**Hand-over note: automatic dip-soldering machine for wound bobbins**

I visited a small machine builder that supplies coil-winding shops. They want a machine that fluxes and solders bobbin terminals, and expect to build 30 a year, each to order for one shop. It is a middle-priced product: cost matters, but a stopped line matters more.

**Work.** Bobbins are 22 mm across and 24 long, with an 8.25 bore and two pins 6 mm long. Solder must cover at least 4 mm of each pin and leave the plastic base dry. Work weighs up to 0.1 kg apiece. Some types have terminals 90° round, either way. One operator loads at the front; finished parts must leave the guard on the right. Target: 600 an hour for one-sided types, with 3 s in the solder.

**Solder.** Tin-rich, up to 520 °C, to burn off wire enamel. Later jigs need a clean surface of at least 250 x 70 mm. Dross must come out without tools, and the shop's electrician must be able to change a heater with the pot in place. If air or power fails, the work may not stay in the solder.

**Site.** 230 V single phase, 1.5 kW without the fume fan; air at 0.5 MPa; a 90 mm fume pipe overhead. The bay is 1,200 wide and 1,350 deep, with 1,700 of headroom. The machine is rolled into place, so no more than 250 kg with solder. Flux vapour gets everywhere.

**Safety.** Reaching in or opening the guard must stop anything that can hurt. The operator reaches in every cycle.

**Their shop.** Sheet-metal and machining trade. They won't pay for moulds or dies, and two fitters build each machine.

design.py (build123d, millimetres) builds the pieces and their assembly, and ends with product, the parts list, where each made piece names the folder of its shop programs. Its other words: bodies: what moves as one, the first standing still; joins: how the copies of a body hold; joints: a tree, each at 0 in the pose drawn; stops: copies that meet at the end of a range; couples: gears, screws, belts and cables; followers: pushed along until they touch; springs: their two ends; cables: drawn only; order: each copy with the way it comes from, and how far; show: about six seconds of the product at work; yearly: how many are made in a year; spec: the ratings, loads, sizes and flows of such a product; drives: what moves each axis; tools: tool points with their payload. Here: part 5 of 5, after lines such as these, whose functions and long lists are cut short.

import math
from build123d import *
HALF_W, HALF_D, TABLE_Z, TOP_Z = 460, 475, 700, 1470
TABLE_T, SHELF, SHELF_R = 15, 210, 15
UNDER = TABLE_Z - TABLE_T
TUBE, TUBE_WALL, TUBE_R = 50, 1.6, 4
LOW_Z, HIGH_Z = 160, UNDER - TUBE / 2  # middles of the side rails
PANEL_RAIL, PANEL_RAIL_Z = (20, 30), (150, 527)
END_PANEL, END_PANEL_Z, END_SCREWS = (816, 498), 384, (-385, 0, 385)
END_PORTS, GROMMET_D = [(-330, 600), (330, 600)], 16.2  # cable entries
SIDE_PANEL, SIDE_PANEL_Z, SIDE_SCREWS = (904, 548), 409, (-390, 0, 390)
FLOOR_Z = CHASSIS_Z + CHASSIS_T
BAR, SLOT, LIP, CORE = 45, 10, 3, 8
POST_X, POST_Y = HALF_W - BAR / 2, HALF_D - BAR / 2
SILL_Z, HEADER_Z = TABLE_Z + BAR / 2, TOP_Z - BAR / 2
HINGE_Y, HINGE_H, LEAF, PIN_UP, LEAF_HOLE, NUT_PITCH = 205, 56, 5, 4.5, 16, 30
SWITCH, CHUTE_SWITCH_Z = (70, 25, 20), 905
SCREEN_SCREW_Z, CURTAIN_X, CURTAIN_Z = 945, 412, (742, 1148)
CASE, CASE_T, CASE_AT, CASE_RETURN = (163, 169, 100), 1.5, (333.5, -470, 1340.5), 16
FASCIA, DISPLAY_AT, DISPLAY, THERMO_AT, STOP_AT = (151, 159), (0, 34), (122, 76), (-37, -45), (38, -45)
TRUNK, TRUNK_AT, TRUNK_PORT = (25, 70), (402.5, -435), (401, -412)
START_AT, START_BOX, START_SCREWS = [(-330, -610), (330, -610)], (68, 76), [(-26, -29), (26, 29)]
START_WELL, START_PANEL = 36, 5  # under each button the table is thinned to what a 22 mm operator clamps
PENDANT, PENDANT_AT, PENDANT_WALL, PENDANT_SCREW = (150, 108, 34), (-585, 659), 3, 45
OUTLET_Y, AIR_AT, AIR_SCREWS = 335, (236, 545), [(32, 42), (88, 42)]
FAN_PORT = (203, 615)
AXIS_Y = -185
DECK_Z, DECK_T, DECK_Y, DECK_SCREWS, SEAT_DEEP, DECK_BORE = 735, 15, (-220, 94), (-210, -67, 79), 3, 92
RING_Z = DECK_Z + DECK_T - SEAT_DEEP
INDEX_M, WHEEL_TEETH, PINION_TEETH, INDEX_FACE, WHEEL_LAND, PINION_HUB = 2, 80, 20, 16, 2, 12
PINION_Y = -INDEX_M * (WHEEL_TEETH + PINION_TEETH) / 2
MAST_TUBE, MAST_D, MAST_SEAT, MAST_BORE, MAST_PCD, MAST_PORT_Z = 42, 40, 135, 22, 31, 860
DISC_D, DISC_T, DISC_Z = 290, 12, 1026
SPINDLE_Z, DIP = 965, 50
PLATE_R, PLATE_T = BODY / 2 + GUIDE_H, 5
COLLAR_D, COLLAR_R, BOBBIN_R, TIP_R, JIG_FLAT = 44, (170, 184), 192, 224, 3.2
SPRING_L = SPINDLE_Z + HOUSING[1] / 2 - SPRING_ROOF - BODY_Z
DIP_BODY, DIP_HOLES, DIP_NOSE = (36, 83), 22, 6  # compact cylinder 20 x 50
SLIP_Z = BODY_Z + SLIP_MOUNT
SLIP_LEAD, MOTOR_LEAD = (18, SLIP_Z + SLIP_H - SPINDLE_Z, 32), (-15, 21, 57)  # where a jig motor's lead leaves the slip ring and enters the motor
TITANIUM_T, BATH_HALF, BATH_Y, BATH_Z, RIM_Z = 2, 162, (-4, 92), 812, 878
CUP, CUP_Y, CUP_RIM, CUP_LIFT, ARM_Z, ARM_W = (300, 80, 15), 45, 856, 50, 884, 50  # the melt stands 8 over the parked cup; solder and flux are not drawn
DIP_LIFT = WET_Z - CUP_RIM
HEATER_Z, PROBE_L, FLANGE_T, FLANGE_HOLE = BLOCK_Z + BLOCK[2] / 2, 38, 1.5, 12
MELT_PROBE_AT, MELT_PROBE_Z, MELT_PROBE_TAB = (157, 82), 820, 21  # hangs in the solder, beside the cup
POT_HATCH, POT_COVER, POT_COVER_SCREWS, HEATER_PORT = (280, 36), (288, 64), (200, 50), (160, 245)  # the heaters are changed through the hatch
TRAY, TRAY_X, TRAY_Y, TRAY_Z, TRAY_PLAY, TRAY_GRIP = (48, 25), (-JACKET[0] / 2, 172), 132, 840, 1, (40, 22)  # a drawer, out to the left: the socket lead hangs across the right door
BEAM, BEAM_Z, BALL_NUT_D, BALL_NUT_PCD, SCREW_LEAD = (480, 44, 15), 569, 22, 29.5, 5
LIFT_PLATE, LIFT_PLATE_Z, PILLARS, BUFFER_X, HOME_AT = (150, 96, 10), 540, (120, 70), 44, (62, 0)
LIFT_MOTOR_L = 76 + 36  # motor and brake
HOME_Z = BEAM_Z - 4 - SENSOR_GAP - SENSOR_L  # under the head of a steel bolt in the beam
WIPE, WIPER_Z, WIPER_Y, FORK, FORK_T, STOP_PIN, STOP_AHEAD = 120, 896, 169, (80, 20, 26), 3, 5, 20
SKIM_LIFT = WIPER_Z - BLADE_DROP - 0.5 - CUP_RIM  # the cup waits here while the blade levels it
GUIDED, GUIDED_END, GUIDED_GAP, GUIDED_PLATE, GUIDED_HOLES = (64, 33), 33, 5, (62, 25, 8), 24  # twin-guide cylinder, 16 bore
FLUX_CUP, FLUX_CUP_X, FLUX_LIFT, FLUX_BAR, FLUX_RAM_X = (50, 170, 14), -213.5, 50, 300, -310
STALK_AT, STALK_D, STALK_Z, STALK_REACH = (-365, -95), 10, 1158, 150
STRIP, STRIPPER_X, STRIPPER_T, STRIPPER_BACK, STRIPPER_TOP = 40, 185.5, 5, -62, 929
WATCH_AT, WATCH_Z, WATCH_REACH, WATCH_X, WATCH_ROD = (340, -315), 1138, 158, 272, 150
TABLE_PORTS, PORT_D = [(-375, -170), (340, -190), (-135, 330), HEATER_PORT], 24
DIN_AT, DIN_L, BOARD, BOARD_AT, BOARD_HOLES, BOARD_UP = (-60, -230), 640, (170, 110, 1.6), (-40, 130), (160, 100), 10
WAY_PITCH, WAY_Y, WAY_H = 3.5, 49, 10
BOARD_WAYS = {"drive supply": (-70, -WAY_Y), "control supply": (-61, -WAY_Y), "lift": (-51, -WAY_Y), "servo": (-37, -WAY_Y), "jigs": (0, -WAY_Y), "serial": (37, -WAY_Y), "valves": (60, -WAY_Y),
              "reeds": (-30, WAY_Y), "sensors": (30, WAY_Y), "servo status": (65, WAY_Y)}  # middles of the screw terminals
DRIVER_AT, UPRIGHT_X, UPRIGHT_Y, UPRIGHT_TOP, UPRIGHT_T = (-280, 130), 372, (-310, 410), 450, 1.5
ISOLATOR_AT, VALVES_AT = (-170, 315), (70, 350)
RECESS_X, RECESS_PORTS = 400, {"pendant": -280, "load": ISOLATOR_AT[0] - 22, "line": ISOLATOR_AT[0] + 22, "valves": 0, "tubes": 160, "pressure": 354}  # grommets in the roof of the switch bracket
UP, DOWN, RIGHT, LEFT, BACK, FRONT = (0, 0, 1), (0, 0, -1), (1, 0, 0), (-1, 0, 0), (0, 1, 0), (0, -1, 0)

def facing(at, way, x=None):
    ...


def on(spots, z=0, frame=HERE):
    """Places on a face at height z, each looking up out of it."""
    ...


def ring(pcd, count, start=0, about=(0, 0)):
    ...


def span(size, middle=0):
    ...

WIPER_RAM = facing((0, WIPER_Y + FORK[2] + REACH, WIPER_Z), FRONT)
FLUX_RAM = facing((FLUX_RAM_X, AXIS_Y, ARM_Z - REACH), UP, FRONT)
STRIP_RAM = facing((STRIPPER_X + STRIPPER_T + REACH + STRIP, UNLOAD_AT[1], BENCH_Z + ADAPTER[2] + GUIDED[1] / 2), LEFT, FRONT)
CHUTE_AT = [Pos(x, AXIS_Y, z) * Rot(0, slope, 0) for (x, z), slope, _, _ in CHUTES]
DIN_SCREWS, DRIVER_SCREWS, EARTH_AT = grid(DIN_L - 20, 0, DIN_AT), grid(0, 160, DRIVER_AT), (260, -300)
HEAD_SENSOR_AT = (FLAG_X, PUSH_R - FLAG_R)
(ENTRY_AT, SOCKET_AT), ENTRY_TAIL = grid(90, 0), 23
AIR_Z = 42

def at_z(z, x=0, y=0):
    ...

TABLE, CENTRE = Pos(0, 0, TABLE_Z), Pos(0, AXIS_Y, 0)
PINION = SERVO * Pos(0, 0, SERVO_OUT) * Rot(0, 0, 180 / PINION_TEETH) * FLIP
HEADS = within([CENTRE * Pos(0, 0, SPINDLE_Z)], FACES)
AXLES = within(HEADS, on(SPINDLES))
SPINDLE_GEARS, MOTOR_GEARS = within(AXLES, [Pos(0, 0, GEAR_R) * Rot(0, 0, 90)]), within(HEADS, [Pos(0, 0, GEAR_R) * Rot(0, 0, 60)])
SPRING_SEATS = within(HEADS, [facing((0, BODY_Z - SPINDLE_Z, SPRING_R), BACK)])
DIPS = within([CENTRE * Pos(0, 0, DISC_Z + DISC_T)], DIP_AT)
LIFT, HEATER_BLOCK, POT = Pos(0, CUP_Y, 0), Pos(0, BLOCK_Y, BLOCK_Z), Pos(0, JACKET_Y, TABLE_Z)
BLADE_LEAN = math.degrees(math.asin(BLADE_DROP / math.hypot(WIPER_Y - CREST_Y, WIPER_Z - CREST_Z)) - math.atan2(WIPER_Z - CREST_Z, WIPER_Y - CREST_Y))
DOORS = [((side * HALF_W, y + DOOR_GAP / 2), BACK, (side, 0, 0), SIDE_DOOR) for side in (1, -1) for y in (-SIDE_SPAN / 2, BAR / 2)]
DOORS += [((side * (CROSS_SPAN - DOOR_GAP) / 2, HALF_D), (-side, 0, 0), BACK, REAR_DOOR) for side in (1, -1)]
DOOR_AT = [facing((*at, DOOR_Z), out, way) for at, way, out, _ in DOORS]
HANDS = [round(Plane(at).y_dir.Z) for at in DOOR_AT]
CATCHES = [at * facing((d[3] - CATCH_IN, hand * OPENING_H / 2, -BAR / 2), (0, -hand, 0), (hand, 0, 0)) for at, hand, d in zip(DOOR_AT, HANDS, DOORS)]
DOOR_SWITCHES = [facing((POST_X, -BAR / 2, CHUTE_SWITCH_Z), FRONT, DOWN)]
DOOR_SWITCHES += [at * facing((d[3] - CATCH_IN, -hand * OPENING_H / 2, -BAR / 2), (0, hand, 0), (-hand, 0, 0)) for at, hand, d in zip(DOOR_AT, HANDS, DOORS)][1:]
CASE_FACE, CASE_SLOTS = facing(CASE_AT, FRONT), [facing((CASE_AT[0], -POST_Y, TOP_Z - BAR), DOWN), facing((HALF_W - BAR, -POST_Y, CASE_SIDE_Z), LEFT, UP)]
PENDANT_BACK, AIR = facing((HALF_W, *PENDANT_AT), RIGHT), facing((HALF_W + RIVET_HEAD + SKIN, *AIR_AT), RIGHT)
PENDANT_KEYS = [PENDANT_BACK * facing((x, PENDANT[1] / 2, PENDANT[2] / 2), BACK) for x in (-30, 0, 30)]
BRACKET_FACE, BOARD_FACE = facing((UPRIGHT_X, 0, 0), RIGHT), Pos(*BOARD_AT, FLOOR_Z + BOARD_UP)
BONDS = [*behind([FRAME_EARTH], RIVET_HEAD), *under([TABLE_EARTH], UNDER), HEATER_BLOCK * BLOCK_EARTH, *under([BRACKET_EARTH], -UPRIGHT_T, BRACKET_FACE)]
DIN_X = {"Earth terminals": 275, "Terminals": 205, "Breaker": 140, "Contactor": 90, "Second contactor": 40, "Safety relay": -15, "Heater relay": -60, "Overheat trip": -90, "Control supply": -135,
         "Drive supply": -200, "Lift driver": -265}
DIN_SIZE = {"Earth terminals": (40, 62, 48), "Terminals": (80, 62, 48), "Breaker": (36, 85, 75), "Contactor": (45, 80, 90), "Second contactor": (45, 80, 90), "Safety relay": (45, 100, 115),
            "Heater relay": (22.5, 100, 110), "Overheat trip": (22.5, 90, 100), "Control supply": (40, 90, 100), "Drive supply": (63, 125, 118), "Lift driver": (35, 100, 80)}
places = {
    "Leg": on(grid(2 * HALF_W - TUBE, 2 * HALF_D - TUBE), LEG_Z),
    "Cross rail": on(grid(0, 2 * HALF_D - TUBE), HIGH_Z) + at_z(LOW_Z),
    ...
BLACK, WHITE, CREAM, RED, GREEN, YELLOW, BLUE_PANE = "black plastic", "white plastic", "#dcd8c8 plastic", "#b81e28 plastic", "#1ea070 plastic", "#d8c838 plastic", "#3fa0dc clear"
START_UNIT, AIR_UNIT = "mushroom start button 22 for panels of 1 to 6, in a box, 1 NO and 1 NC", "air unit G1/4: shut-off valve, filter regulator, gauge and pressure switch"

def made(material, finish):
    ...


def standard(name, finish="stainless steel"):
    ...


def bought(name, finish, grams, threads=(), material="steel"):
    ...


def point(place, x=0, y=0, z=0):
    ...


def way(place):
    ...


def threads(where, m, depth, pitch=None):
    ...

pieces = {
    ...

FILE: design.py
    "Start contacts": bought(START_UNIT, BLACK, 30, threads(at_z(-START_PANEL), 22, TABLE_T - START_PANEL, 1), "PA6"),
    "Start box lid": bought(START_UNIT, "#c8641e plastic", 70, threads(on(START_SCREWS), 4, 13), "ABS"),
    "Start box": bought(START_UNIT, BLACK, 60, material="ABS"),
    "Start box screw": standard("ISO10642 M4x25"),
    "Pendant case": made("PA12", "#c4c2bc plastic"),
    "Pendant screw": standard("ISO7380 M4x12"),
    "Pendant grommet": bought("strain relief grommet 10 x 6 x 7", "grey rubber", 1, material="rubber"),
    "Keypad": bought("self-adhesive membrane keypad, 17 keys, on a serial interface board, 24 V", "#b8cce4 plastic", 45, material="PET"),
    "Red key": bought("lit push button 12, red, 24 V, with panel clip", RED, 6, material="PC"),
    "Green key": bought("lit push button 12, green, 24 V, with panel clip", GREEN, 6, material="PC"),
    "Amber key": bought("lit push button 12, amber, 24 V, with panel clip", "#f0c060 plastic", 6, material="PC"),
    "Air unit": bought(AIR_UNIT, "#b4b6b0 paint", 820, material="aluminium"),
    "Shut-off knob": bought(AIR_UNIT, RED, 20, material="PA6"),
    "Regulator knob": bought(AIR_UNIT, BLACK, 35, material="PA6"),
    "Filter bowl": bought(AIR_UNIT, "#8a8478 plastic", 60, material="PC"),
    "Air gauge": bought(AIR_UNIT, BLACK, 50, material="ABS"),
    "Pressure switch": bought(AIR_UNIT, BLACK, 70, material="PA6"),
    "Air unit screw": standard("ISO7380 M4x10"),
    "Air unit nut": standard("ISO4032 M4"),
}
for name, piece in pieces.items():
    if "bought" not in piece:
        piece["folder"] = name.lower().replace(" ", "_")


def each(*names):
    """All copies of these pieces; a copy's own name stands for itself."""
    return [copy for name in names for copy in ([f"{name}-{k + 1}" for k in range(len(places[name]))] if name in places else [name])]


def share(k, of, *names):
    """The copies that belong to the k-th of several like units."""
    return [copy for name in names for copy in each(name)[k * len(places[name]) // of:(k + 1) * len(places[name]) // of]]


def place_of(copy):
    name, _, number = copy.rpartition("-")
    return places[name][int(number) - 1]


def pairs(first, second, how):
    a, b = each(first), each(second)
    return [[a[k * len(a) // max(len(a), len(b))], b[k * len(b) // max(len(a), len(b))], how] for k in range(max(len(a), len(b)))]


PANE_COPIES, DIP_NAMES = each("Chute door", "Side door", "Rear door"), ("flux dip", "solder dip", "unload dip")
bodies = {
    "frame": ["Table-1"],
    "turret": each("Index bearing inner ring", "Index wheel", "Column", "Column screw", "Column dowel", "Turret base", "Turret base screw", "Turret body", "Turret body screw", "Turret lid", "Turret lid screw",
                   "Slip ring housing", "Slip ring mount", "Slip ring screw", "Guide rail", "Guide rail screw", "Head spring", "Spring guide"),
    "pinion": each("Index servo shaft", "Pinion key", "Index pinion", "Pinion set screw"),
    "solder cup": each("Lift nut", "Lift beam", "Home target", "Lift nut screw", "Lift rod", "Lift rod screw", "Stop ring", "Heat break", "Solder cup", "Cup arm", "Cup screw"),
    "lift spindle": each("Lift spindle"),
    "flux cup": each("Flux slide", "Flux cup", "Flux cup end", "Flux cup screw"),
    "wiper": each("Wiper slide", "Wiper fork", "Wiper fork screw", "Blade stop"),
    "blade": each("Blade axle", "Wiper blade", "Blade pivot"),
    "dross tray": each("Dross tray", "Tray end", "Tray front"),
    "stripper": each("Stripper slide", "Stripper", "Stripper screw"),
}


def joint(name, kind, on_body, moves, at, axis, limits=None, **more):
    return {"name": name, "type": kind, "on": on_body, "moves": moves, "at": point(at), "axis": list(axis), **({"range": limits} if limits else {}), **more}


def drive(name, fixed, moving, rated, peak, speed, brake=False):
    return {"joint": name, "by": [fixed, moving], "rated": rated, "peak": peak, "speed": speed, "brake": brake}


def both_ends(name, stroke, fixed, moving):
    return [{"joint": name, "at": end, "between": [moving, fixed]} for end in (0, stroke)]


joints = [
    joint("index", "hinge", "frame", "turret", CENTRE * Pos(0, 0, RING_Z), DOWN),
    joint("index pinion", "hinge", "frame", "pinion", PINION, DOWN),
    joint("solder lift", "slide", "frame", "solder cup", LIFT * Pos(0, 0, BEAM_Z), UP, [0, CUP_LIFT]),
    joint("lift spindle", "hinge", "frame", "lift spindle", LIFT * Pos(0, 0, LIFT_PLATE_Z), DOWN),
    joint("flux lift", "slide", "frame", "flux cup", FLUX_RAM, UP, [0, FLUX_LIFT]),
    joint("wiper", "slide", "frame", "wiper", WIPER_RAM, FRONT, [0, WIPE]),
    joint("blade", "hinge", "wiper", "blade", Pos(0, WIPER_Y, WIPER_Z), RIGHT, [-1, BLADE_LEAN]),  # it can also be turned up by hand for cleaning
    joint("dross tray", "slide", "frame", "dross tray", Pos(0, TRAY_Y, TRAY_Z), LEFT, [0, TRAY_X[1] - TRAY_X[0]], comes_out=True, after={"door 4": 90}),
    joint("stripper", "slide", "frame", "stripper", STRIP_RAM, RIGHT, [0, STRIP]),
]
couples = [
    {"follows": "index pinion", "drive": "index", "ratio": -WHEEL_TEETH / PINION_TEETH, "between": ["Index pinion-1", "Index wheel-1"]},
    {"follows": "lift spindle", "drive": "solder lift", "ratio": 360 / SCREW_LEAD, "between": ["Lift spindle-1", "Lift nut-1"], "unit": True},
]
# Cylinders are rated at 0.5 MPa, on the side that works
drives = [
    drive("index", "Index servo-1", "Index servo shaft-1", 23, 69, 180, True),
    drive("solder lift", "Lift motor-1", "Lift spindle-1", 150, 600, 50, True),
    drive("flux lift", "Flux cylinder-1", "Flux slide-1", 100, 100, 50),
    drive("wiper", "Wiper cylinder-1", "Wiper slide-1", 75, 100, 200),  # out, empty; its flow control holds it to 100 on the way back
    drive("stripper", "Stripper cylinder-1", "Stripper slide-1", 75, 100, 100),
]
stops = [
    {"joint": "solder lift", "at": 0, "between": ["Lift beam-1", "Lift buffer-1"]},
    {"joint": "solder lift", "at": CUP_LIFT, "between": ["Stop ring-1", "Lift bush-1"]},
    {"joint": "blade", "at": BLADE_LEAN, "between": ["Wiper blade-1", "Blade stop-1"]},
    {"joint": "dross tray", "at": 0, "between": ["Tray front-1", "Jacket-1"]},
    *both_ends("flux lift", FLUX_LIFT, "Flux cylinder-1", "Flux slide-1"),
    *both_ends("wiper", WIPE, "Wiper cylinder-1", "Wiper slide-1"),
    *both_ends("stripper", STRIP, "Stripper cylinder-1", "Stripper slide-1"),
]
followers, springs, tools = [{"joint": "blade", "between": ["Wiper blade-1", "Dross ramp-1", "Blade stop-1"], "toward": 1}], [], []
for k, name in enumerate(DIP_NAMES):
    bodies[name] = share(k, 3, "Dip rod", "Pusher", "Pusher nut")
    joints.append(joint(name, "slide", "frame", name, DIPS[k], DOWN, [0, DIP]))
    drives.append(drive(name, f"Dip cylinder-{k + 1}", f"Dip rod-{k + 1}", 157, 157, 100))
    stops += both_ends(name, DIP, f"Dip cylinder-{k + 1}", f"Dip rod-{k + 1}")
for k, at in enumerate(HEADS):
    n, head, jig = k + 1, f"head {k + 1}", f"jigs {k + 1}"
    bodies[head] = share(k, 4, "Guide carriage", "Head plate", "Carriage screw", "Jig motor", "Jig motor screw", "Head housing", "Housing dowel", "Head flag", "Housing screw", "Spindle bearing outer ring", "Striker", "Striker screw")
    bodies[f"{jig} motor"] = share(k, 4, "Jig motor shaft", "Motor gear", "Motor gear screw")
    joints += [joint(head, "slide", "turret", head, at * Pos(0, 0, PLATE_R), DOWN, [0, DIP]), joint(f"{jig} motor", "hinge", head, f"{jig} motor", MOTOR_GEARS[k], way(at))]
    for j, name in ((2 * k, jig), (2 * k + 1, f"{jig} twin")):
        bodies[name] = share(j, 8, "Spindle bearing inner ring", "Spindle", "Spindle gear", "Spindle gear screw", "Jig", "Jig screw", "Ball plunger")
        bodies[f"bobbin {j + 1}"] = share(j, 8, "Bobbin", "Winding")
        joints.append(joint(name, "hinge", head, name, SPINDLE_GEARS[j], way(at), [-90, 90] if name == jig else None))
        joints.append(joint(f"bobbin {j + 1}", "slide", name, f"bobbin {j + 1}", AXLES[j] * Pos(0, 0, BOBBIN_R), way(at), [0, STRIP], comes_out=True))  # the ball plunger holds it by friction
        tools.append({"on": f"Jig-{j + 1}", "at": point(AXLES[j], z=BOBBIN_R + 12), "payload_kg": 0.1})
    couples += [{"follows": f"{jig} motor", "drive": jig, "ratio": -1, "between": [f"Motor gear-{n}", f"Spindle gear-{2 * k + 1}"]},
                {"follows": f"{jig} twin", "drive": f"{jig} motor", "ratio": -1, "between": [f"Spindle gear-{2 * k + 2}", f"Motor gear-{n}"]}]
    drives.append(drive(jig, f"Jig motor-{n}", f"Jig motor shaft-{n}", 0.3, 0.4, 300))
    stops += [{"joint": head, "at": 0, "between": [f"Head housing-{n}", f"Spring guide-{n}"]}, {"joint": head, "at": DIP, "between": [f"Head housing-{n}", "Turret base-1"]}]
    followers.append({"joint": head, "between": [f"Striker-{n}", *each("Pusher")], "toward": -1})
    springs.append({"copy": f"Head spring-{n}", "from": ["turret", point(SPRING_SEATS[k])], "to": [head, point(SPRING_SEATS[k], z=SPRING_L)]})
for k, at in enumerate(DOOR_AT):
    name = f"door {k + 1}"
    bodies[name] = [PANE_COPIES[k], *share(k, 6, "Hinge door leaf", "Leaf screw", "Handle", "Handle screw", "Strike", "Door magnet")]
    joints.append(joint(name, "hinge", "frame", name, at * Pos(0, 0, PIN_UP), (0, 0, -HANDS[k]), [0, 120], holds_by=[f"Catch-{k + 1}", f"Strike-{k + 1}"]))  # the hinges have no stop


def touching(names, others, reach):
    """Weld seams between copies whose origins lie within reach along each axis."""
    return [[a, b, "weld"] for a in each(*names) for b in each(*others) if all(abs(u - v) <= r for u, v, r in zip(point(place_of(a)), point(place_of(b)), reach))]


FAR = 2 * HALF_D
joins = [
    *touching(["Leg"], ["Foot plate"], (TUBE, TUBE, FAR)), *touching(["Leg"], ["Side rail"], (1, FAR, FAR)), *touching(["Leg"], ["Cross rail", "Panel rail"], (FAR, TUBE, FAR)),
    *touching(["Cross rail-3"], ["Side rail"], (FAR, FAR, 1)), *touching(["Table lug"], ["Side rail"], (TUBE, FAR, TUBE)),
    *pairs("Bath", "Bath end", "weld"), *pairs("Dross ramp", "Bath end", "weld"), *pairs("Dross ramp", "Bath", "weld"), *pairs("Solder cup", "Cup arm", "weld"), *pairs("Blade axle", "Wiper blade", "weld"),  # TIG, under argon
    *pairs("Tank floor", "Tank wall", "weld"), ["Tank wall-1", "Tank wall-2", "weld"], *pairs("Flux cup", "Flux cup end", "weld"), ["Upper chute-1", "Chute rod-1", "weld"], ["Lower chute-1", "Chute rod-2", "weld"],
    *[["Hood back-1", f"Hood {a}-1", "weld"] for a in ("left", "right")], *[[f"Hood {a}-1", "Hood cap-1", "weld"] for a in ("front", "back", "left", "right")],
    ["Duct-1", "Hood cap-1", "weld"], ["Duct-1", "Duct flange-1", "weld"],
    *pairs("Hood corner", "Hood front", "weld"), ["Hood corner-1", "Hood left-1", "weld"], ["Hood corner-2", "Hood right-1", "weld"], *pairs("Dross tray", "Tray end", "weld"), *pairs("Dross tray", "Tray front", "weld"),
    *pairs("Housing dowel", "Head housing", "press"), *pairs("Head flag", "Head housing", "press"), *pairs("Bath pin", "Heater block", "press"), *pairs("Blade stop", "Wiper fork", "press"),
    *pairs("Jacket nut", "Jacket", "press"), *pairs("Cover lining", "Pot cover", "glue"),  # with silicate cement
    *pairs("Column dowel", "Column", "press"), *pairs("Spindle bearing outer ring", "Head housing", "glue"), *pairs("Upper lining", "Upper chute", "glue"), *pairs("Lower lining", "Lower chute", "glue"),
    *[[a, b, "stake"] for a, b, _ in touching(["Rivet nut"], ["Side rail"], (TUBE / 2 + 1, max(SIDE_SCREWS), TUBE / 2 + 1)) + touching(["Rivet nut"], ["Panel rail"], (max(END_SCREWS), PANEL_RAIL[0], 1))],
    *pairs("Chassis nut", "Chassis", "press"), *pairs("Switch bracket nut", "Switch bracket", "press"), *pairs("Control lid nut", "Control case", "press"),
    ["Flux sensor-1", "Sensor stalk-1", "clamp"], ["Part sensor-1", "Sensor rod-1", "clamp"],
    *[[f"{name}-1", "Mounting rail-1", "clamp"] for name in DIN_X], *[[f"{name}-1", "Control case-1", "clamp"] for name in ("Touch panel", "Temperature controller")],
    *[[f"{name} key-1", "Pendant case-1", "clamp"] for name in ("Red", "Green", "Amber")],
    *[[copy, pane, "glue"] for name in ("Strike", "Door magnet") for copy, pane in zip(each(name), PANE_COPIES)], ["Trunking-1", "Guard post-3", "glue"], ["Keypad-1", "Pendant case-1", "glue"],
    ["Touch screen-1", "Touch panel-1", "glue"], ["Temperature display-1", "Temperature controller-1", "glue"],  # both are sold with their windows in
    *pairs("Tank lid", "Tank wall", "rests"), ["Bath-1", "Heater block-1", "rests"],  # the bath grows 1.4 mm when hot
]


def put(names, side=UP, travel=300):
    return [{"put": each(*([names] if isinstance(names, str) else names)), "from": list(side), "travel": travel}]


def fit(*names, travel=50, sign=1):
    """Copies that go in along their own axes, one step for each direction."""
    sides = {}
    for copy in each(*names):
        sides.setdefault(tuple(sign * v + 0 for v in way(place_of(copy))), []).append(copy)
    return [step for side, copies in sides.items() for step in put(copies, side, travel)]


def lead_in(names, *moves):
    """By several straight moves, each a direction and a length, listed from the place outward."""
    return [{"put": each(*names), "path": [[v * length for v in side] for side, length in moves]}]


def unit(name, steps, side=UP, travel=300, then=()):
    """Built on the bench, then brought in as one."""
    return [{"group": name, "steps": steps}, *(lead_in([f"@{name}"], (side, travel), then) if then else put(f"@{name}", side, travel))]


def back(side):
    return [-v + 0 for v in side]


def head_steps(k):
    out, mine = way(HEADS[k]), lambda *names: share(k, 4, *names)
    rings = list(zip(mine("Spindle bearing outer ring"), mine("Spindle bearing inner ring")))
    plate = [*put(mine("Head plate")), *put(mine("Jig motor", "Jig motor shaft"), back(out), 60), *fit(*mine("Jig motor screw")), *put(mine("Motor gear"), out, 40), *fit(*mine("Motor gear screw"))]
    housing = [*put(mine("Head housing")), *fit(*mine("Housing dowel", "Head flag")), *[step for pair in rings for step in fit(*pair)], *put(mine("Spindle"), out, 60), *put(mine("Spindle gear"), back(out), 40), *fit(*mine("Spindle gear screw")),
               *put(mine("Striker"), UP, 40), *fit(*mine("Striker screw")), *put(mine("Head spring"), DOWN, 100)]
    return [*unit(f"head plate {k + 1}", plate, out, 80), *fit(*mine("Carriage screw")), *unit(f"housing {k + 1}", housing, out, 80), *fit(*mine("Housing screw"))]


def door_steps(k):
    out, mine = DOORS[k][2], lambda *names: share(k, 6, *names)
    steps = [*put(PANE_COPIES[k]), *put(mine("Hinge frame leaf", "Hinge door leaf"), out, 30), *put(mine("Handle"), out, 30), *fit(*mine("Leaf screw", "Handle screw")), *put(mine("Strike", "Door magnet"), back(out), 20)]
    return unit(f"door {k + 1}", steps, out, 150)


def slid_in(nuts, side, travel=FAR):
    """Slot nuts, the deepest first."""
    return [step for copy in sorted(each(*nuts), key=lambda c: place_of(c).position.dot(Vector(side))) for step in put(copy, side, travel)]


def nuts_in(rail, *names):
    at = place_of(rail)
    return [copy for copy in each(*names) if math.hypot(*point(at.inverse() * place_of(copy))[:2]) < BAR / 2 + 1 and abs(Plane(place_of(copy)).x_dir.dot(Plane(at).z_dir)) > 0.9]


def bar_steps(rail, ends=None, upright=None):
    """A length of profile with its slot nuts, end screws and upright."""
    steps = [*put(rail), *slid_in(nuts_in(rail, "Hinge nut", "Catch nut", "Fitting nut", "Screen nut", "Roof nut"), way(place_of(rail)))]
    if ends is not None:
        steps += fit(*share(ends, 7, "Rail end screw"))
    if upright:
        steps += [*unit(f"upright {upright}", bar_steps(f"Guard upright-{upright}")), *fit(f"Upright screw-{upright}")]
    return steps


HEADERS = [("Guard side rail-3", 2), ("Guard side rail-4", 3), ("Guard cross rail-2", 5), ("Guard cross rail-3", 6)]
order = [
    # Welded frame
    *put("Side rail-1"), *put("Cross rail-3", LEFT), *put("Side rail-3", LEFT), *put(["Leg-1", "Leg-3"], FRONT), *put(["Leg-2", "Leg-4"], BACK),
    *put(["Panel rail-1", "Panel rail-2", "Cross rail-1"], FRONT), *put(["Panel rail-3", "Panel rail-4", "Cross rail-2"], BACK), *put(["Side rail-2", "Side rail-4"]), *put("Table lug"), *put("Foot plate", DOWN),
    *fit("Rivet nut"), *fit("Bonding washer-1"), *fit("Frame bonding screw"),
    *unit("levellers", [*put("Leveller"), *put("Leveller nut", UP, 120)], DOWN, 80), *put(["Castor fork", "Castor wheel"], DOWN), *fit("Castor screw"),
    *unit("chassis", [*put("Chassis"), *fit("Chassis nut", "Earth screw"), *fit("Earth washer"), *fit("Earth nut"), *put(["Mounting rail", "Switch bracket", "Servo driver", "Board spacer"]), *fit("Switch bracket nut", "Bracket grommet", "Mounting rail screw", "Switch bracket screw", "Servo driver screw"),
                      *[step for name in DIN_X for step in put(name, LEFT, DIN_L)], *put("Controller board"), *fit("Board screw"),
                      *put(["Isolator", "Isolator handle", "Valve manifold"], RIGHT), *fit("Bracket unit screw", "Bonding washer-4"), *fit("Bonding screw-3")], UP, 10, (RIGHT, FAR)),
    *fit(*each("Chassis screw")[:3]), *lead_in(["Chassis screw-4"], (UP, 50), (RIGHT, 100)),
    *put("Table"), *fit("Table screw", "Table grommet", "Shelf grommet"), *[step for name in ("Bonding washer-2", "Bonding screw-1") for step in lead_in([name], (DOWN, 80), (BACK, FAR))],
    # Index drive
    *unit("drive box", [*put("Deck"), *put(["Index servo", "Index servo shaft"], DOWN, 80), *fit("Index servo screw"), *put("Pinion key", way(PINION * facing((0, 0, 0), RIGHT)), 20), *put("Index pinion"), *fit("Pinion set screw"),
                        *put(["Index bearing outer ring", "Index bearing inner ring"]), *fit("Index bearing screw"), *put("Station sensor"), *fit("Station sensor nut"), *put("Right cheek", RIGHT), *put("Left cheek", LEFT), *fit("Deck screw")]),
    *lead_in(["Cheek screw"], (DOWN, 80), (BACK, FAR)), *put("Index wheel"), *unit("column", [*put("Column"), *fit("Column dowel")]), *fit("Column screw", travel=120), *put("Centre post", UP, 400), *lead_in(["Centre post screw"], (DOWN, 80), (BACK, FAR)),
    *put("Rear cover", BACK), *put("Front cover", FRONT), *fit("Rear cover screw", "Front cover screw"),
    # Solder station
    *put("Lift bush"), *fit("Lift bush screw"), *lead_in(["Lift pillar"], (DOWN, 70), (LEFT, FAR)),
    *unit("lift", [*put("Lift plate"), *put(["Lift motor", "Lift spindle", "Lift nut"], DOWN), *fit("Lift motor screw"), *put(["Lift stop", "Lift buffer"], UP, 60), *put("Home sensor", UP, 60), *fit("Home sensor nut"), *unit("beam", [*put("Lift beam"), *fit("Home target")]), *fit("Lift nut screw"), *put("Stop ring")], DOWN, 100, (LEFT, FAR)),
    *fit("Lift plate screw"), *put("Lift rod"), *lead_in(["Lift rod screw"], (DOWN, 100), (BACK, FAR)), *put("Ceramic post"),
    *put("Insulation"),
    *unit("heater block", [*put("Heater block"), *fit("Bath pin")]), *fit("Heater block screw"), *unit("jacket", [*put("Jacket"), *fit("Jacket nut", "Jacket grommet")]), *fit("Jacket screw"),
    *unit("bath", [*put("Bath"), *put("Bath end-1", LEFT), *put("Bath end-2", RIGHT), *put("Dross ramp")]), *put("Heat break"),
    *unit("cup", [*put("Solder cup"), *put("Cup arm-1", RIGHT), *put("Cup arm-2", LEFT)]), *fit("Cup screw"), *put("Thermocouple", UP, 100), *fit("Thermocouple screw"),
    *unit("wiper", [*put("Wiper stand"), *put(["Wiper cylinder", "Wiper slide"]), *fit("Wiper cylinder screw"), *put("Wiper fork", FRONT), *fit("Wiper fork screw"), *fit("Blade stop", travel=100),
                    *unit("blade", [*put("Blade axle"), *put("Wiper blade", FRONT)], UP, 60), *fit("Blade pivot")]), *fit("Wiper stand screw"),
    *put(["Heater", "Overheat probe"], BACK, 220), *fit("Heater screw", "Bonding washer-3", travel=130), *fit("Bonding screw-2", travel=130),
    *unit("pot cover", [*put("Pot cover"), *put("Cover lining", FRONT)], BACK, 15, (RIGHT, 350)), *fit("Pot cover screw", travel=15),
    *unit("tray", [*put("Dross tray"), *put("Tray end", RIGHT), *put("Tray front", LEFT)], LEFT, 400),
    # Turret
    *unit("turret", [*put("Turret base"), *unit("slip ring", [*put(["Slip ring housing", "Slip ring sleeve"]), *put("Slip ring mount", DOWN, 30)]), *put("Turret body"), *fit("Slip ring screw", "Turret body screw"), *fit("Guide rail"), *fit("Guide rail screw"), *put("Guide carriage")]),
    *fit("Turret base screw", travel=150), *fit("Sleeve screw", travel=120), *[step for k in range(4) for step in head_steps(k)], *fit("Spring guide", travel=130), *put("Turret lid"), *fit("Turret lid screw"),
    *unit("disc", [*put("Disc"), *put(["Dip cylinder", "Dip rod"]), *fit("Dip cylinder screw"), *put("Head sensor", UP, 60), *fit("Head sensor nut"), *[step for k in range(3) for step in unit(f"pusher {k + 1}", [*put(f"Pusher-{k + 1}"), *put(f"Pusher nut-{k + 1}")], DOWN, 40)]]), *fit("Disc screw"),
    # Flux and unload stations
    *put(["Flux rail", "Unload rail"]), *slid_in(["Flux base nut"], LEFT, 250), *put("Ram plate nut", RIGHT, 120), *fit("Bench screw"), *put("Flux base", LEFT), *fit("Flux base screw"),
    *unit("flux tank", [*put("Tank floor"), *put("Tank wall-1"), *put("Tank wall-2"), *fit("Tank plug"), *fit("Tank plug nut")], LEFT), *fit("Tank screw"), *put("Flux bracket"), *fit("Flux bracket screw"),
    *put(["Flux cylinder", "Flux slide"]), *fit("Flux cylinder screw"), *unit("flux cup", [*put("Flux cup"), *put("Flux cup end-1", FRONT), *put("Flux cup end-2", BACK)]), *fit("Flux cup screw"),
    *lead_in(["Tank lid"], (UP, 25), (FRONT, 350)),
    *unit("stripper", [*put("Ram plate"), *put(["Stripper cylinder", "Stripper slide"]), *fit("Stripper cylinder screw"), *put("Stripper", LEFT), *fit("Stripper screw")], RIGHT), *fit("Ram plate screw"),
    *unit("upper chute", [*put("Upper chute"), *put("Chute rod-1", DOWN), *fit("Upper lining"), *put("Cross clamp-1", FRONT)], FRONT),
    *unit("lower chute", [*put("Lower chute"), *put("Chute rod-2", DOWN), *fit("Lower lining"), *put("Cross clamp-2", FRONT)], way(CHUTE_AT[1] * facing((0, 0, 0), RIGHT)), 70, (RIGHT, 300)),
    *put(["Chute post", "Sensor stalk", "Sensor stand"]), *lead_in(["Stand screw"], (DOWN, 80), (BACK, FAR)), *put("Cross clamp-3", LEFT, 110), *put("Sensor rod", FRONT), *fit("Clamp screw"),
    *put("Flux sensor", RIGHT, 80), *put("Part sensor", BACK, 40), *fit("Jig"), *fit("Jig screw"), *fit("Ball plunger", sign=-1, travel=20), *fit("Bobbin", "Winding"),
    # Guard
    *unit("left sill", bar_steps("Guard side rail-1", 0, 1)), *unit("right sill", bar_steps("Guard side rail-2", 1, 2), BACK, FAR), *unit("rear sill", bar_steps("Guard cross rail-1", 4, 3)), *fit("Sill screw"),
    *[step for post in each("Guard post") for step in unit(post.replace("-", " "), bar_steps(post))],
    *[step for rail, ends in HEADERS for step in unit(rail.replace("-", " "), bar_steps(rail, ends))], *fit("Upright screw-4", "Upright screw-5", "Upright screw-6"),
    *[step for k in range(6) for name in ("Catch", "Catch screw") for step in lead_in(share(k, 6, name), (way(CATCHES[k]), 40), (DOORS[k][2], 150))],
    *[step for k in range(6) for copies in (share(k, 6, "Door switch"), share(k, 7, "Fitting screw")) for step in lead_in(copies, (way(DOOR_SWITCHES[k]), 40), (DOORS[k][2], 150))],
    *fit("Socket box"), *fit(*share(6, 7, "Fitting screw")), *fit("Cord entry"), *put("Control case", FRONT), *fit("Control case screw"), *put("Trunking", FRONT),
    *lead_in(["Case grommet"], (UP, 20), (BACK, 150)), *lead_in(["Trunking grommet"], (DOWN, 80), (BACK, FAR)),
    *[step for k, side in enumerate((RIGHT, LEFT)) for step in lead_in(share(k, 2, "Control lid nut"), (FRONT, 5), (side, 30), (BACK, 50))],
    *put("Fascia", FRONT), *put(["Touch panel", "Touch screen", "Temperature controller", "Temperature display", "Stop legend", "Stop button"], FRONT, 100), *put("Stop contacts", BACK, 120), *put("Control lid", BACK, 50), *fit("Control lid screw"),
    *put(["Front screen", "Upper screen"], FRONT), *put(["Light curtain", "Light curtain window"], FRONT), *fit("Screen screw", "Curtain screw"),
    *unit("roof", [*put("Hood back"), *put("Hood left", LEFT), *put("Hood right", RIGHT), *put("Hood corner", FRONT), *put("Hood front", FRONT), *put("Hood cap"), *put("Duct"), *put("Duct flange"), *put("Roof"), *fit("Duct screw")], UP, 400), *fit("Roof screw"),
    *[step for k in range(6) for step in door_steps(k)], *fit("Hinge screw"),
    # Panels and controls
    *put("End panel-1", FRONT, 60), *unit("rear panel", [*put("End panel-2"), *fit("Mains gland-1"), *fit("Gland nut-1")], BACK), *fit("Grommet"), *put("Left panel", LEFT),
    *unit("right panel", [*put("Right panel"), *fit("Mains gland-2"), *fit("Gland nut-2"), *put(["Air unit", "Shut-off knob", "Regulator knob", "Filter bowl", "Air gauge", "Pressure switch"], RIGHT), *fit("Air unit screw"), *fit("Air unit nut")], RIGHT),
    *fit("Panel washer"), *fit("End panel screw", "Side panel screw"), *put(["Start legend", "Start button"]), *put("Start contacts", DOWN, 60), *put(["Start box lid", "Start box"], DOWN), *fit("Start box screw"),
    *put("Pendant case", RIGHT), *fit("Pendant screw"), *fit("Red key", "Green key", "Amber key", "Pendant grommet"), *put("Keypad", RIGHT),
]

# Supply rails
#   230 V, 6.5 A: cord grip > isolator > earth-leakage breaker > terminals > servo driver (1.6 A; brake output 24 V), both supplies, and the socket box (its own way, fused 3 A).
#     Earth terminals, a way each: supply, chassis stud, frame, table, heater block, switch bracket, socket box. Toothed washers bond the panels to the frame.
#     Heaters, 4 x 300 W: terminals > overheat trip, on its own probe in the block > heater relay, switched by the temperature controller from the probe in the melt.
#   24 V drives, 10 A: drive supply > two contactors in series > lift driver (2.8 A, and 0.4 A for the motor's brake, which holds the cup when the contactors open); on the board, four stepper modules (1.2 A each, through the slip ring) and seven valves (40 mA each).
#   24 V control, 2.5 A, from the control supply: board, safety controller, panels, sensors.
# Safety controller, every input and output with two channels
#   Loading zone: the servo's safe torque off is released only while the curtain is clear and both start buttons are held, so the hands are on the shelf for the whole index.
#     Letting go or breaking the curtain cuts the torque and brakes the motor, whose brake then holds the station; mains, steppers and air stay on.
#   Working strokes: for 4.4 s from each start, in which wiper, cups, heads and stripper make theirs, a broken curtain acts as the emergency stop does.
#     The operator loads after that, while the dip ends and the heads rise on their springs. The board begins no working stroke later, and halts the solder lift whenever safety clear drops.
#   Whole machine: the emergency stop or any of the six door switches also opens both contactors, whose mirror contacts are fed back; the dump valve vents. The amber key resets.
# The temperature controller's at-temperature contact enables the lift driver, so the lift can't pull on frozen solder.
# Board inputs: reed switches (each dip cylinder's upper one in series with its head sensor); start, lift home, station, flux, part, four jig index sensors, pressure, safety clear, at temperature;
#   servo in position and ready. No dip or stripper moves without station and in position, and no index starts without all heads up. Serial line: pendant, touch panel, servo driver (absolute position).
# A cable with several cores is drawn as one, and the wires inside the control case and the start boxes are left out
# Air, 0.5 MPa: air unit > blue hose > manifold > two 4 mm tubes to each of the six cylinders.
def lead(d, finish, *points, body="frame"):
    """A cable through corner points, with its bends rounded to four diameters where there is room."""
    p, through = [Vector(*q) for q in points], []
    for k, (a, b) in enumerate(zip(p, p[1:])):
        along, cut = (b - a).normalized(), min(4 * d, (b - a).length / 2)
        stops = [a if k == 0 else a + along * cut, b if k == len(p) - 2 else b - along * cut]
        through += [[body, [round(v, 2) for v in q], [round(v, 4) for v in along]] for q in stops[:1 + ((stops[1] - stops[0]).length > 0.5)]]
    return {"d": d, "finish": finish, "through": through}


def terminal(name, side=1, shift=0):
    """The top of a DIN unit's front or rear terminals."""
    (w, d, h) = DIN_SIZE[name]
    return DIN_AT[0] + DIN_X[name] + shift * w / 4, DIN_AT[1] + side * (d / 2 - 7), FLOOR_Z + h - 15


def jumper(a, b, d=4, finish="black rubber", over=345):
    return lead(d, finish, a, (*a[:2], over), (*b[:2], over), b)


def to_board(name, shift=0):
    """So many ways from the middle of one of the board's terminals."""
    x, y = BOARD_WAYS[name]
    return point(BOARD_FACE, x + shift * WAY_PITCH, y, BOARD[2] + WAY_H)


def down_to(end, *points, d=4, finish="grey rubber", level=400):
    """From a unit, through the table, and across the cabinet to a terminal."""
    return lead(d, finish, *points, (*points[-1][:2], level), (*end[:2], level), end)


def to_valve(k, *points, finish="white plastic"):
    """An air tube through the roof of the switch bracket to the k-th port on the manifold's side."""
    port = (UPRIGHT_X + 12 + 24 * (k % 2), VALVES_AT[0] + 35, VALVES_AT[1] - 50 + 18 * (k // 2))
    level, hole = 475 + 5 * k, (ring(14.5, 9, about=roof("tubes")) + ring(5, 3, about=roof("tubes")))[k]
    return lead(4, finish, *points, (*points[-1][:2], level), (*hole, level), (*hole, port[2]), (port[0], port[1] + 20, port[2]), port)


def roof(port):
    return RECESS_X, RECESS_PORTS[port]


def out_of_pot(k, at):
    """From the block's rear face, through the k-th of six places in the jacket's grommet, and down through the table."""
    # Inside the jacket the heater and earth leads are nickel in ceramic beads and the probe's is mineral-insulated; the glass fibre begins outside the grommet
    (x, y, z), (u, v) = point(at, z=FLANGE_T), ring(10, 6)[k]
    return [(x, y, z), (x, y + 22, z), (HEATER_PORT[0] + u, y + 22, z + v), (HEATER_PORT[0] + u, HEATER_PORT[1] + v, z + v), (HEATER_PORT[0] + u, HEATER_PORT[1] + v, UNDER - 30)]


def in_trunking(k, x, y, z):
    """From behind an instrument, down the k-th of five places in the trunking."""
    spot = ring(7.2, 5, about=TRUNK_PORT)[k]
    return [point(CASE_FACE, x, y, z + CASE_T), (*spot, CASE_AT[2] + y), (*spot, UNDER - 30)]


def switch_lead(k, side):
    """Out of the inner face of a door's switch."""
    return [point(DOOR_SWITCHES[k], 28 * side, y, SWITCH[2] / 2) for y in (-SWITCH[1] / 2, -BAR + 10)]


def motor_loop(k):
    """Chain-rated cable, laid as an upright U of five diameters' radius between the post and the turret's wall."""
    start, end = Vector(*SLIP_LEAD), Vector(*MOTOR_LEAD)
    shoulder = Vector(start.X, end.Y, start.Z)
    crown = (shoulder + end) / 2 + Vector(0, (end - shoulder).length / 2, 0)
    a, b, c, d = (point(HEADS[k], *p) for p in (start, shoulder, crown, end))
    across = [round(v, 4) for v in (Vector(*d) - Vector(*b)).normalized()]
    return {"d": 4, "finish": WIRE, "through": [["turret", a, list(UP)], ["turret", b, list(UP)], ["turret", c, across], [f"head {k + 1}", d, list(DOWN)]]}


def up_the_post(k):
    """Over the disc, and down the k-th of nine places in the centre post."""
    (x, y), (u, v) = ring(15, 9, 10)[k], ring(70, 9, 10)[k]
    return [(u, AXIS_Y + v, DISC_Z + DISC_T + 16), (x, AXIS_Y + y, DISC_Z + DISC_T + 16), (x, AXIS_Y + y, UNDER - 30)]


WIRE, SIGNAL, HOSE, LOOM, BRAID, EARTH = "black rubber", "grey rubber", "#2860c0 plastic", "white rubber", "white glass fibre", "#8ab428 plastic"
EARTH_STUD = (*EARTH_AT, FLOOR_Z + 8)
DRIVER_TOP, PORT = FLOOR_Z + 130, END_PORTS[1][1]
FLUX_PORT, UNLOAD_PORT, WIPER_PORT = TABLE_PORTS[:3]
LOOP_X, LOOP_Y, LOOP_Z = POST_X - BAR + 10, POST_Y - BAR + 10, TABLE_Z + BAR + SWITCH[2] / 2  # the door switches are wired in series, inside the sills
MELT_LEAD_X, MELT_LEAD_Z = TRUNK_PORT[0] - 3, HIGH_Z - TUBE / 2 - 5  # the melt probe's lead follows the right side rail, outside the sweep of the lift beam
cables = [
    # Mains
    lead(8, WIRE, (-330, 640, 4), (-330, 540, 4), (-330, 540, PORT), (-330, 405, PORT), (-330, 405, 455), (200, 250, 480), (*roof("line"), 500), (*roof("line"), ISOLATOR_AT[1] + 40)),
    down_to(terminal("Breaker", -1), (*roof("load"), ISOLATOR_AT[1] + 40), d=7, finish=WIRE, level=485),
    jumper(terminal("Breaker"), terminal("Terminals", 1, -1), 6), jumper(terminal("Terminals", -1, 1), terminal("Earth terminals", -1, -1), 3, EARTH, 270), jumper(terminal("Earth terminals", -1, 1), EARTH_STUD, 3, EARTH, 280),
    down_to(terminal("Earth terminals", 1, 1), point(BONDS[0], z=3), point(BONDS[0], z=60), d=3, finish=EARTH, level=575), down_to(terminal("Earth terminals", -1), point(BONDS[1], z=3), d=3, finish=EARTH, level=300),
    down_to(terminal("Earth terminals"), point(BONDS[3], z=3), point(BONDS[3], z=25), d=3, finish=EARTH, level=330),
    down_to(terminal("Earth terminals", 1, -1), *out_of_pot(4, BONDS[2] * Pos(0, 0, 1.5)), d=3, finish=EARTH.replace("plastic", "glass fibre"), level=415),

    jumper(terminal("Terminals", -1, -1), terminal("Drive supply", -1, 1), 5, over=390), jumper(terminal("Terminals", 1, 1), terminal("Overheat trip"), 5, over=360),
    jumper(terminal("Overheat trip", -1), terminal("Heater relay", -1), 4), jumper(terminal("Terminals", -1), terminal("Control supply", -1), 4, over=370),
    jumper(terminal("Terminals", 1, -1), (DRIVER_AT[0], DRIVER_AT[1] - 55, DRIVER_TOP), 6, over=385),
    *[down_to(terminal("Heater relay", 1), *out_of_pot(k, at), d=4, finish=BRAID, level=405 + 5 * k) for k, at in enumerate(places["Heater"])],
    lead(7, SIGNAL, (HALF_W + 44, OUTLET_Y - 45, HEADER_Z - ENTRY_TAIL), (HALF_W + 40, OUTLET_Y - 45, 1150), (HALF_W + 12, FAN_PORT[0], 780), (HALF_W + 54, FAN_PORT[0], FAN_PORT[1] + 60), (HALF_W + 54, *FAN_PORT),
         (300, *FAN_PORT), (*terminal("Terminals")[:2], 410), terminal("Terminals")),
    # 24 V and drives
    jumper(terminal("Drive supply", 1, 1), terminal("Contactor", 1, 1), 5, over=375), jumper(terminal("Contactor", -1, 1), terminal("Second contactor", -1, 1), 5, over=310),
    jumper(terminal("Second contactor", 1, -1), terminal("Lift driver", 1), 4, over=355), jumper(terminal("Second contactor", 1, 1), to_board("drive supply"), 5, over=335), jumper(terminal("Control supply", 1), to_board("control supply"), 4, over=325),
    jumper(terminal("Control supply", -1, 1), terminal("Safety relay", -1, -1), 3), *[jumper(terminal("Safety relay", -1, 1), terminal(name, -1, -1), 4, over=over) for name, over in (("Contactor", 340), ("Second contactor", 330))],
    jumper(terminal("Safety relay", 1), (DRIVER_AT[0] - 12, DRIVER_AT[1] - 38, DRIVER_TOP), 4, SIGNAL, 395),  # safe torque off
    *[jumper((DRIVER_AT[0] + x, DRIVER_AT[1] - 3, DRIVER_TOP), to_board(name), 4, SIGNAL, over) for x, name, over in ((-12, "servo status", 368), (12, "serial", 378))],
    jumper(terminal("Lift driver", -1, 1), to_board("sensors", 3), 3, SIGNAL, 382), jumper(to_board("serial", 1), terminal("Safety relay", 1, 1), 3, SIGNAL, 342),  # at temperature; the reset key's two cores
    jumper(terminal("Lift driver", 1, 1), to_board("lift"), 4, SIGNAL, 350), jumper((DRIVER_AT[0], DRIVER_AT[1] - 20, DRIVER_TOP), to_board("servo"), 5, SIGNAL, 360),
    *[down_to((DRIVER_AT[0], DRIVER_AT[1] + y, DRIVER_TOP), (x, AXIS_Y + PINION_Y, DECK_Z - 177), d=7, finish=WIRE, level=level) for x, y, level in ((-14, 15, 430), (14, 50, 445))],
    down_to(terminal("Lift driver", 1, -1), (-20, CUP_Y, LIFT_PLATE_Z - LIFT_MOTOR_L), d=6, finish=WIRE, level=380), down_to(to_board("sensors", -4), (HOME_AT[0], CUP_Y, HOME_Z), d=3, level=380),
    down_to(to_board("sensors", 4), point(places["Station sensor"][0]), d=3, level=408),
    *[down_to(end, (25, y, SLIP_Z - 4), (25, y, MAST_PORT_Z), (0, y, MAST_PORT_Z), (0, y, UNDER - 30), d=d, level=level) for end, y, d, level in ((to_board("jigs"), AXIS_Y - 1.5, 6, 390), (to_board("sensors", 5), AXIS_Y + 3.2, 3, 398))],
    # A loop from the slip ring to each jig motor rolls as the head dips
    *[motor_loop(k) for k in range(len(HEADS))],
    jumper(terminal("Safety relay", 1, -1), to_board("sensors", -5), 3, SIGNAL, 372),  # safety clear, and start
    lead(3, WIRE, point(AIR, 118, 102, AIR_Z), point(AIR, 118, 120, AIR_Z), point(AIR, 118, 120, 10), point(AIR, 118, -125, 10), (*roof("pressure"), AIR_AT[1] - 125), (*roof("pressure"), 472),
         (*to_board("sensors", -3)[:2], 472), to_board("sensors", -3)),
    lead(5, SIGNAL, (RECESS_X - 10, VALVES_AT[0] - 35, VALVES_AT[1]), (*roof("valves"), VALVES_AT[1]), (*roof("valves"), 478), (200, 0, 478), (*to_board("valves")[:2], 360), to_board("valves")),
    # Panel, safety and sensors
    *[down_to(end, *in_trunking(k, *start), d=3.5, level=level) for k, start, end, level in (
        (4, (*STOP_AT, -48), terminal("Safety relay", 1, 1), 505), (3, (*DISPLAY_AT, -28), to_board("serial", -1), 415),
        (0, (THERMO_AT[0] + 22.4, THERMO_AT[1], -62), terminal("Heater relay", 1, 1), 525), (1, (THERMO_AT[0] + 22.4, THERMO_AT[1] - 12, -62), terminal("Lift driver", -1, -1), 495))],
    lead(3, BRAID, *in_trunking(2, THERMO_AT[0] + 22.4, THERMO_AT[1] + 12, -62), (MELT_LEAD_X, TRUNK_PORT[1] + 2, MELT_LEAD_Z), (MELT_LEAD_X, HEATER_PORT[1], MELT_LEAD_Z), (*HEATER_PORT, MELT_LEAD_Z), (*HEATER_PORT, RIM_Z + 35), (*MELT_PROBE_AT, RIM_Z + 35), point(places["Thermocouple"][0], z=16)),
    down_to(terminal("Overheat trip", 1, 1), *out_of_pot(5, places["Overheat probe"][0]), d=3, finish=BRAID, level=400),
    *[down_to(terminal("Safety relay", 1, -1), (side * CURTAIN_X, -HALF_D - 25, CURTAIN_Z[0] - 12), (side * CURTAIN_X, -HALF_D - 25, PORT + 22), (side * 332, -HALF_D - 25, PORT + 22), (side * 332, -HALF_D - 5, PORT + 2), (side * 332, -380, PORT + 2), level=540) for side in (-1, 1)],
    *[down_to(terminal("Safety relay", -1, k - 0.5), (x, y + START_BOX[1] / 2, UNDER - 45), (x, -HALF_D - 45, UNDER - 45), (x, -HALF_D - 45, PORT - 2.5), (x, -390, PORT - 2.5), level=440) for k, (x, y) in enumerate(START_AT)],
    down_to(terminal("Safety relay", 1), *switch_lead(0, 1), (LOOP_X, -(BAR + SWITCH[2]) / 2, TABLE_Z + 18), (UNLOAD_PORT[0] + 5, UNLOAD_PORT[1] + 5, TABLE_Z + 18), d=3, level=560),
    down_to(to_board("sensors", -2), (STALK_AT[0] + STALK_REACH - 25, STALK_AT[1] - 9, STALK_Z - 8), (STALK_AT[0] + STALK_REACH - 25, STALK_AT[1] - 9, STALK_Z + 6), (STALK_AT[0], STALK_AT[1] - 9, STALK_Z + 3),
            (STALK_AT[0], STALK_AT[1] - 9, TABLE_Z + 20), (FLUX_PORT[0], FLUX_PORT[1] + 6, TABLE_Z + 20), d=5, finish=LOOM, level=410),
    down_to(to_board("sensors"), (WATCH_X + 10, WATCH_AT[1] + WATCH_ROD - 24, WATCH_Z - 40), (WATCH_AT[0] + 9, WATCH_AT[1], WATCH_Z - 40), (WATCH_AT[0] + 9, WATCH_AT[1], 768), (UNLOAD_PORT[0] - 12, -290, 768), (UNLOAD_PORT[0] - 5, UNLOAD_PORT[1] - 5, 768), d=3, finish=WIRE, level=425),
    *[lead(3, SIGNAL, *switch_lead(a, 1), *corner, *switch_lead(b, -1)[::-1]) for a, b, corner in ((2, 3, []), (3, 5, [(-LOOP_X, LOOP_Y, LOOP_Z)]), (5, 4, []), (4, 1, [(LOOP_X, LOOP_Y, LOOP_Z)]))],
    lead(3, SIGNAL, *switch_lead(1, 1), (LOOP_X, -BAR, LOOP_Z), (LOOP_X, -BAR, CHUTE_SWITCH_Z), *switch_lead(0, -1)[::-1]),
    down_to(terminal("Safety relay", -1), *switch_lead(2, -1), (-LOOP_X, -130, TABLE_Z + 18), (FLUX_PORT[0] - 6, FLUX_PORT[1] + 4, TABLE_Z + 18), d=3, level=435),
    *[lead(3, LOOM, point(at, *HEAD_SENSOR_AT, 27), point(at, *HEAD_SENSOR_AT, 60), point(at, DIP_BODY[0] / 2 + 14, 0, 60), point(at, DIP_BODY[0] / 2, 0, 60)) for at in DIPS],
    *[lead(2, WIRE, point(at, x, 0, -18), point(at, x, 0, -32), point(at, x, 1.5 - PENDANT[2] / 2, -32)) for at in PENDANT_KEYS for x in span(6)],
    lead(6, SIGNAL, point(PENDANT_BACK, -40, -15, PENDANT[2] - 1.5), point(PENDANT_BACK, -40, -30, PENDANT[2] / 2), (477, -625, 570), (472, -345, 335), *[(470 + k, -400 + 74 * math.cos(a), 275 + 70 * math.sin(a)) for k, a in enumerate(math.radians(20 - 60 * n) for n in range(13))],
         (478, -270, 262), (440, -245, 240), (*roof("pendant"), 250), (*roof("pendant"), 490), (300, -250, 490), (*to_board("serial", 1)[:2], 400), to_board("serial", 1)),
    # Air
    lead(10, HOSE, point(AIR, 150, 0, AIR_Z), point(AIR, 290, 0, AIR_Z), point(AIR, 290, -135, AIR_Z), point(AIR, 150, -135, AIR_Z), (430, 350, 400), (430, 240, 270), (UPRIGHT_X + 14, 220, 275), (UPRIGHT_X + 14, VALVES_AT[0] + 35, 292)),
    *[to_valve(2 * k + j, point(at, 0, DIP_BODY[0] / 2 + 20, z), point(at, 0, DIP_BODY[0] / 2 + 36, z), *([point(at, 8, DIP_BODY[0] / 2 + 38, 20)] if j else []), *up_the_post(slot + j)[1 - j:])
      for k, (at, slot) in enumerate(zip(DIPS, (4, 1, 7))) for j, z in enumerate((12, DIP_BODY[1] - 10))],
    *[down_to(to_board("reeds", 2 * k - 5), point(at, DIP_BODY[0] / 2, 0, 45), point(at, DIP_BODY[0] / 2 + 14, 0, 45), point(at, DIP_BODY[0] / 2 + 14, 12, 6), point(at, 20, 50, 6), *up_the_post(slot)[1:], finish=LOOM, level=405 + 5 * k)
      for k, (at, slot) in enumerate(zip(DIPS, (3, 0, 6)))],
]
for k, (ram, stroke, side, port) in enumerate(((FLUX_RAM, FLUX_LIFT, -1, FLUX_PORT), (STRIP_RAM, STRIP, -1, UNLOAD_PORT), (WIPER_RAM, WIPE, -1, WIPER_PORT))):
    for j, z in enumerate((-10, -GUIDED_END / 2 - stroke / 2, 8 - GUIDED_END - stroke)):
        start, out = point(ram, side * GUIDED[0] / 2, 0, z), point(ram, side * (GUIDED[0] / 2 + 14 + 5 * j), 0, z)
        hole = (port[0] + 5 * (j - 1), port[1] - 3 * (j % 2))
        path = [start, out, (*hole, out[2]), (*hole, UNDER - 30)]
        cables.append(down_to(to_board("reeds", 2 * k + 1), *path, d=3, level=412 + 5 * k) if j == 1 else to_valve(6 + 2 * k + j // 2, *path, finish=HOSE))

JIG_NAMES, FINISHED = [f"jigs {k + 1}" for k in range(len(HEADS))], ("bobbin 5", "bobbin 6")  # the pair that indexes from the bath to the chute
STRIPPER_GAP = BOBBIN_R - STRIPPER_X - STRIPPER_T
product = {
    "name": "Rotary-table bobbin soldering machine",
    "yearly": 30,
    "pieces": pieces,
    "bodies": bodies,
    "joins": joins,
    "joints": joints,
    "stops": stops,
    "couples": couples,
    "followers": followers,
    "springs": springs,
    "drives": drives,
    "tools": tools,
    "cables": cables,
    "order": order,
    "show": [
        {"move": {"wiper": WIPE, "index": 90}, "seconds": 1.2},
        {"move": {"solder lift": SKIM_LIFT}, "seconds": 0.6},
        {"move": {"wiper": 0, "flux lift": FLUX_LIFT}, "seconds": 1.2},
        {"move": {"solder lift": DIP_LIFT, **dict.fromkeys(DIP_NAMES, DIP)}, "seconds": 0.6},
        {"move": {"stripper": STRIP, **dict.fromkeys(FINISHED, STRIP - STRIPPER_GAP)}, "seconds": 0.5},  # the stripper pushes these off and they drop into the chute
        {"move": {"stripper": 0}, "seconds": 0.4},
        {"move": {"solder lift": 0, "flux lift": 0, **dict.fromkeys(DIP_NAMES, 0)}, "seconds": 1},
        {"move": dict.fromkeys(JIG_NAMES, 90), "seconds": 0.4},
        {"move": dict.fromkeys(JIG_NAMES, 0), "seconds": 0.4},
    ],
    "spec": {"size": [1150, 1000, 1500], "grams": 200000, "volts": 230, "watts": 1500, "hot": {copy: 520 for copy in each("Heater")}},
}
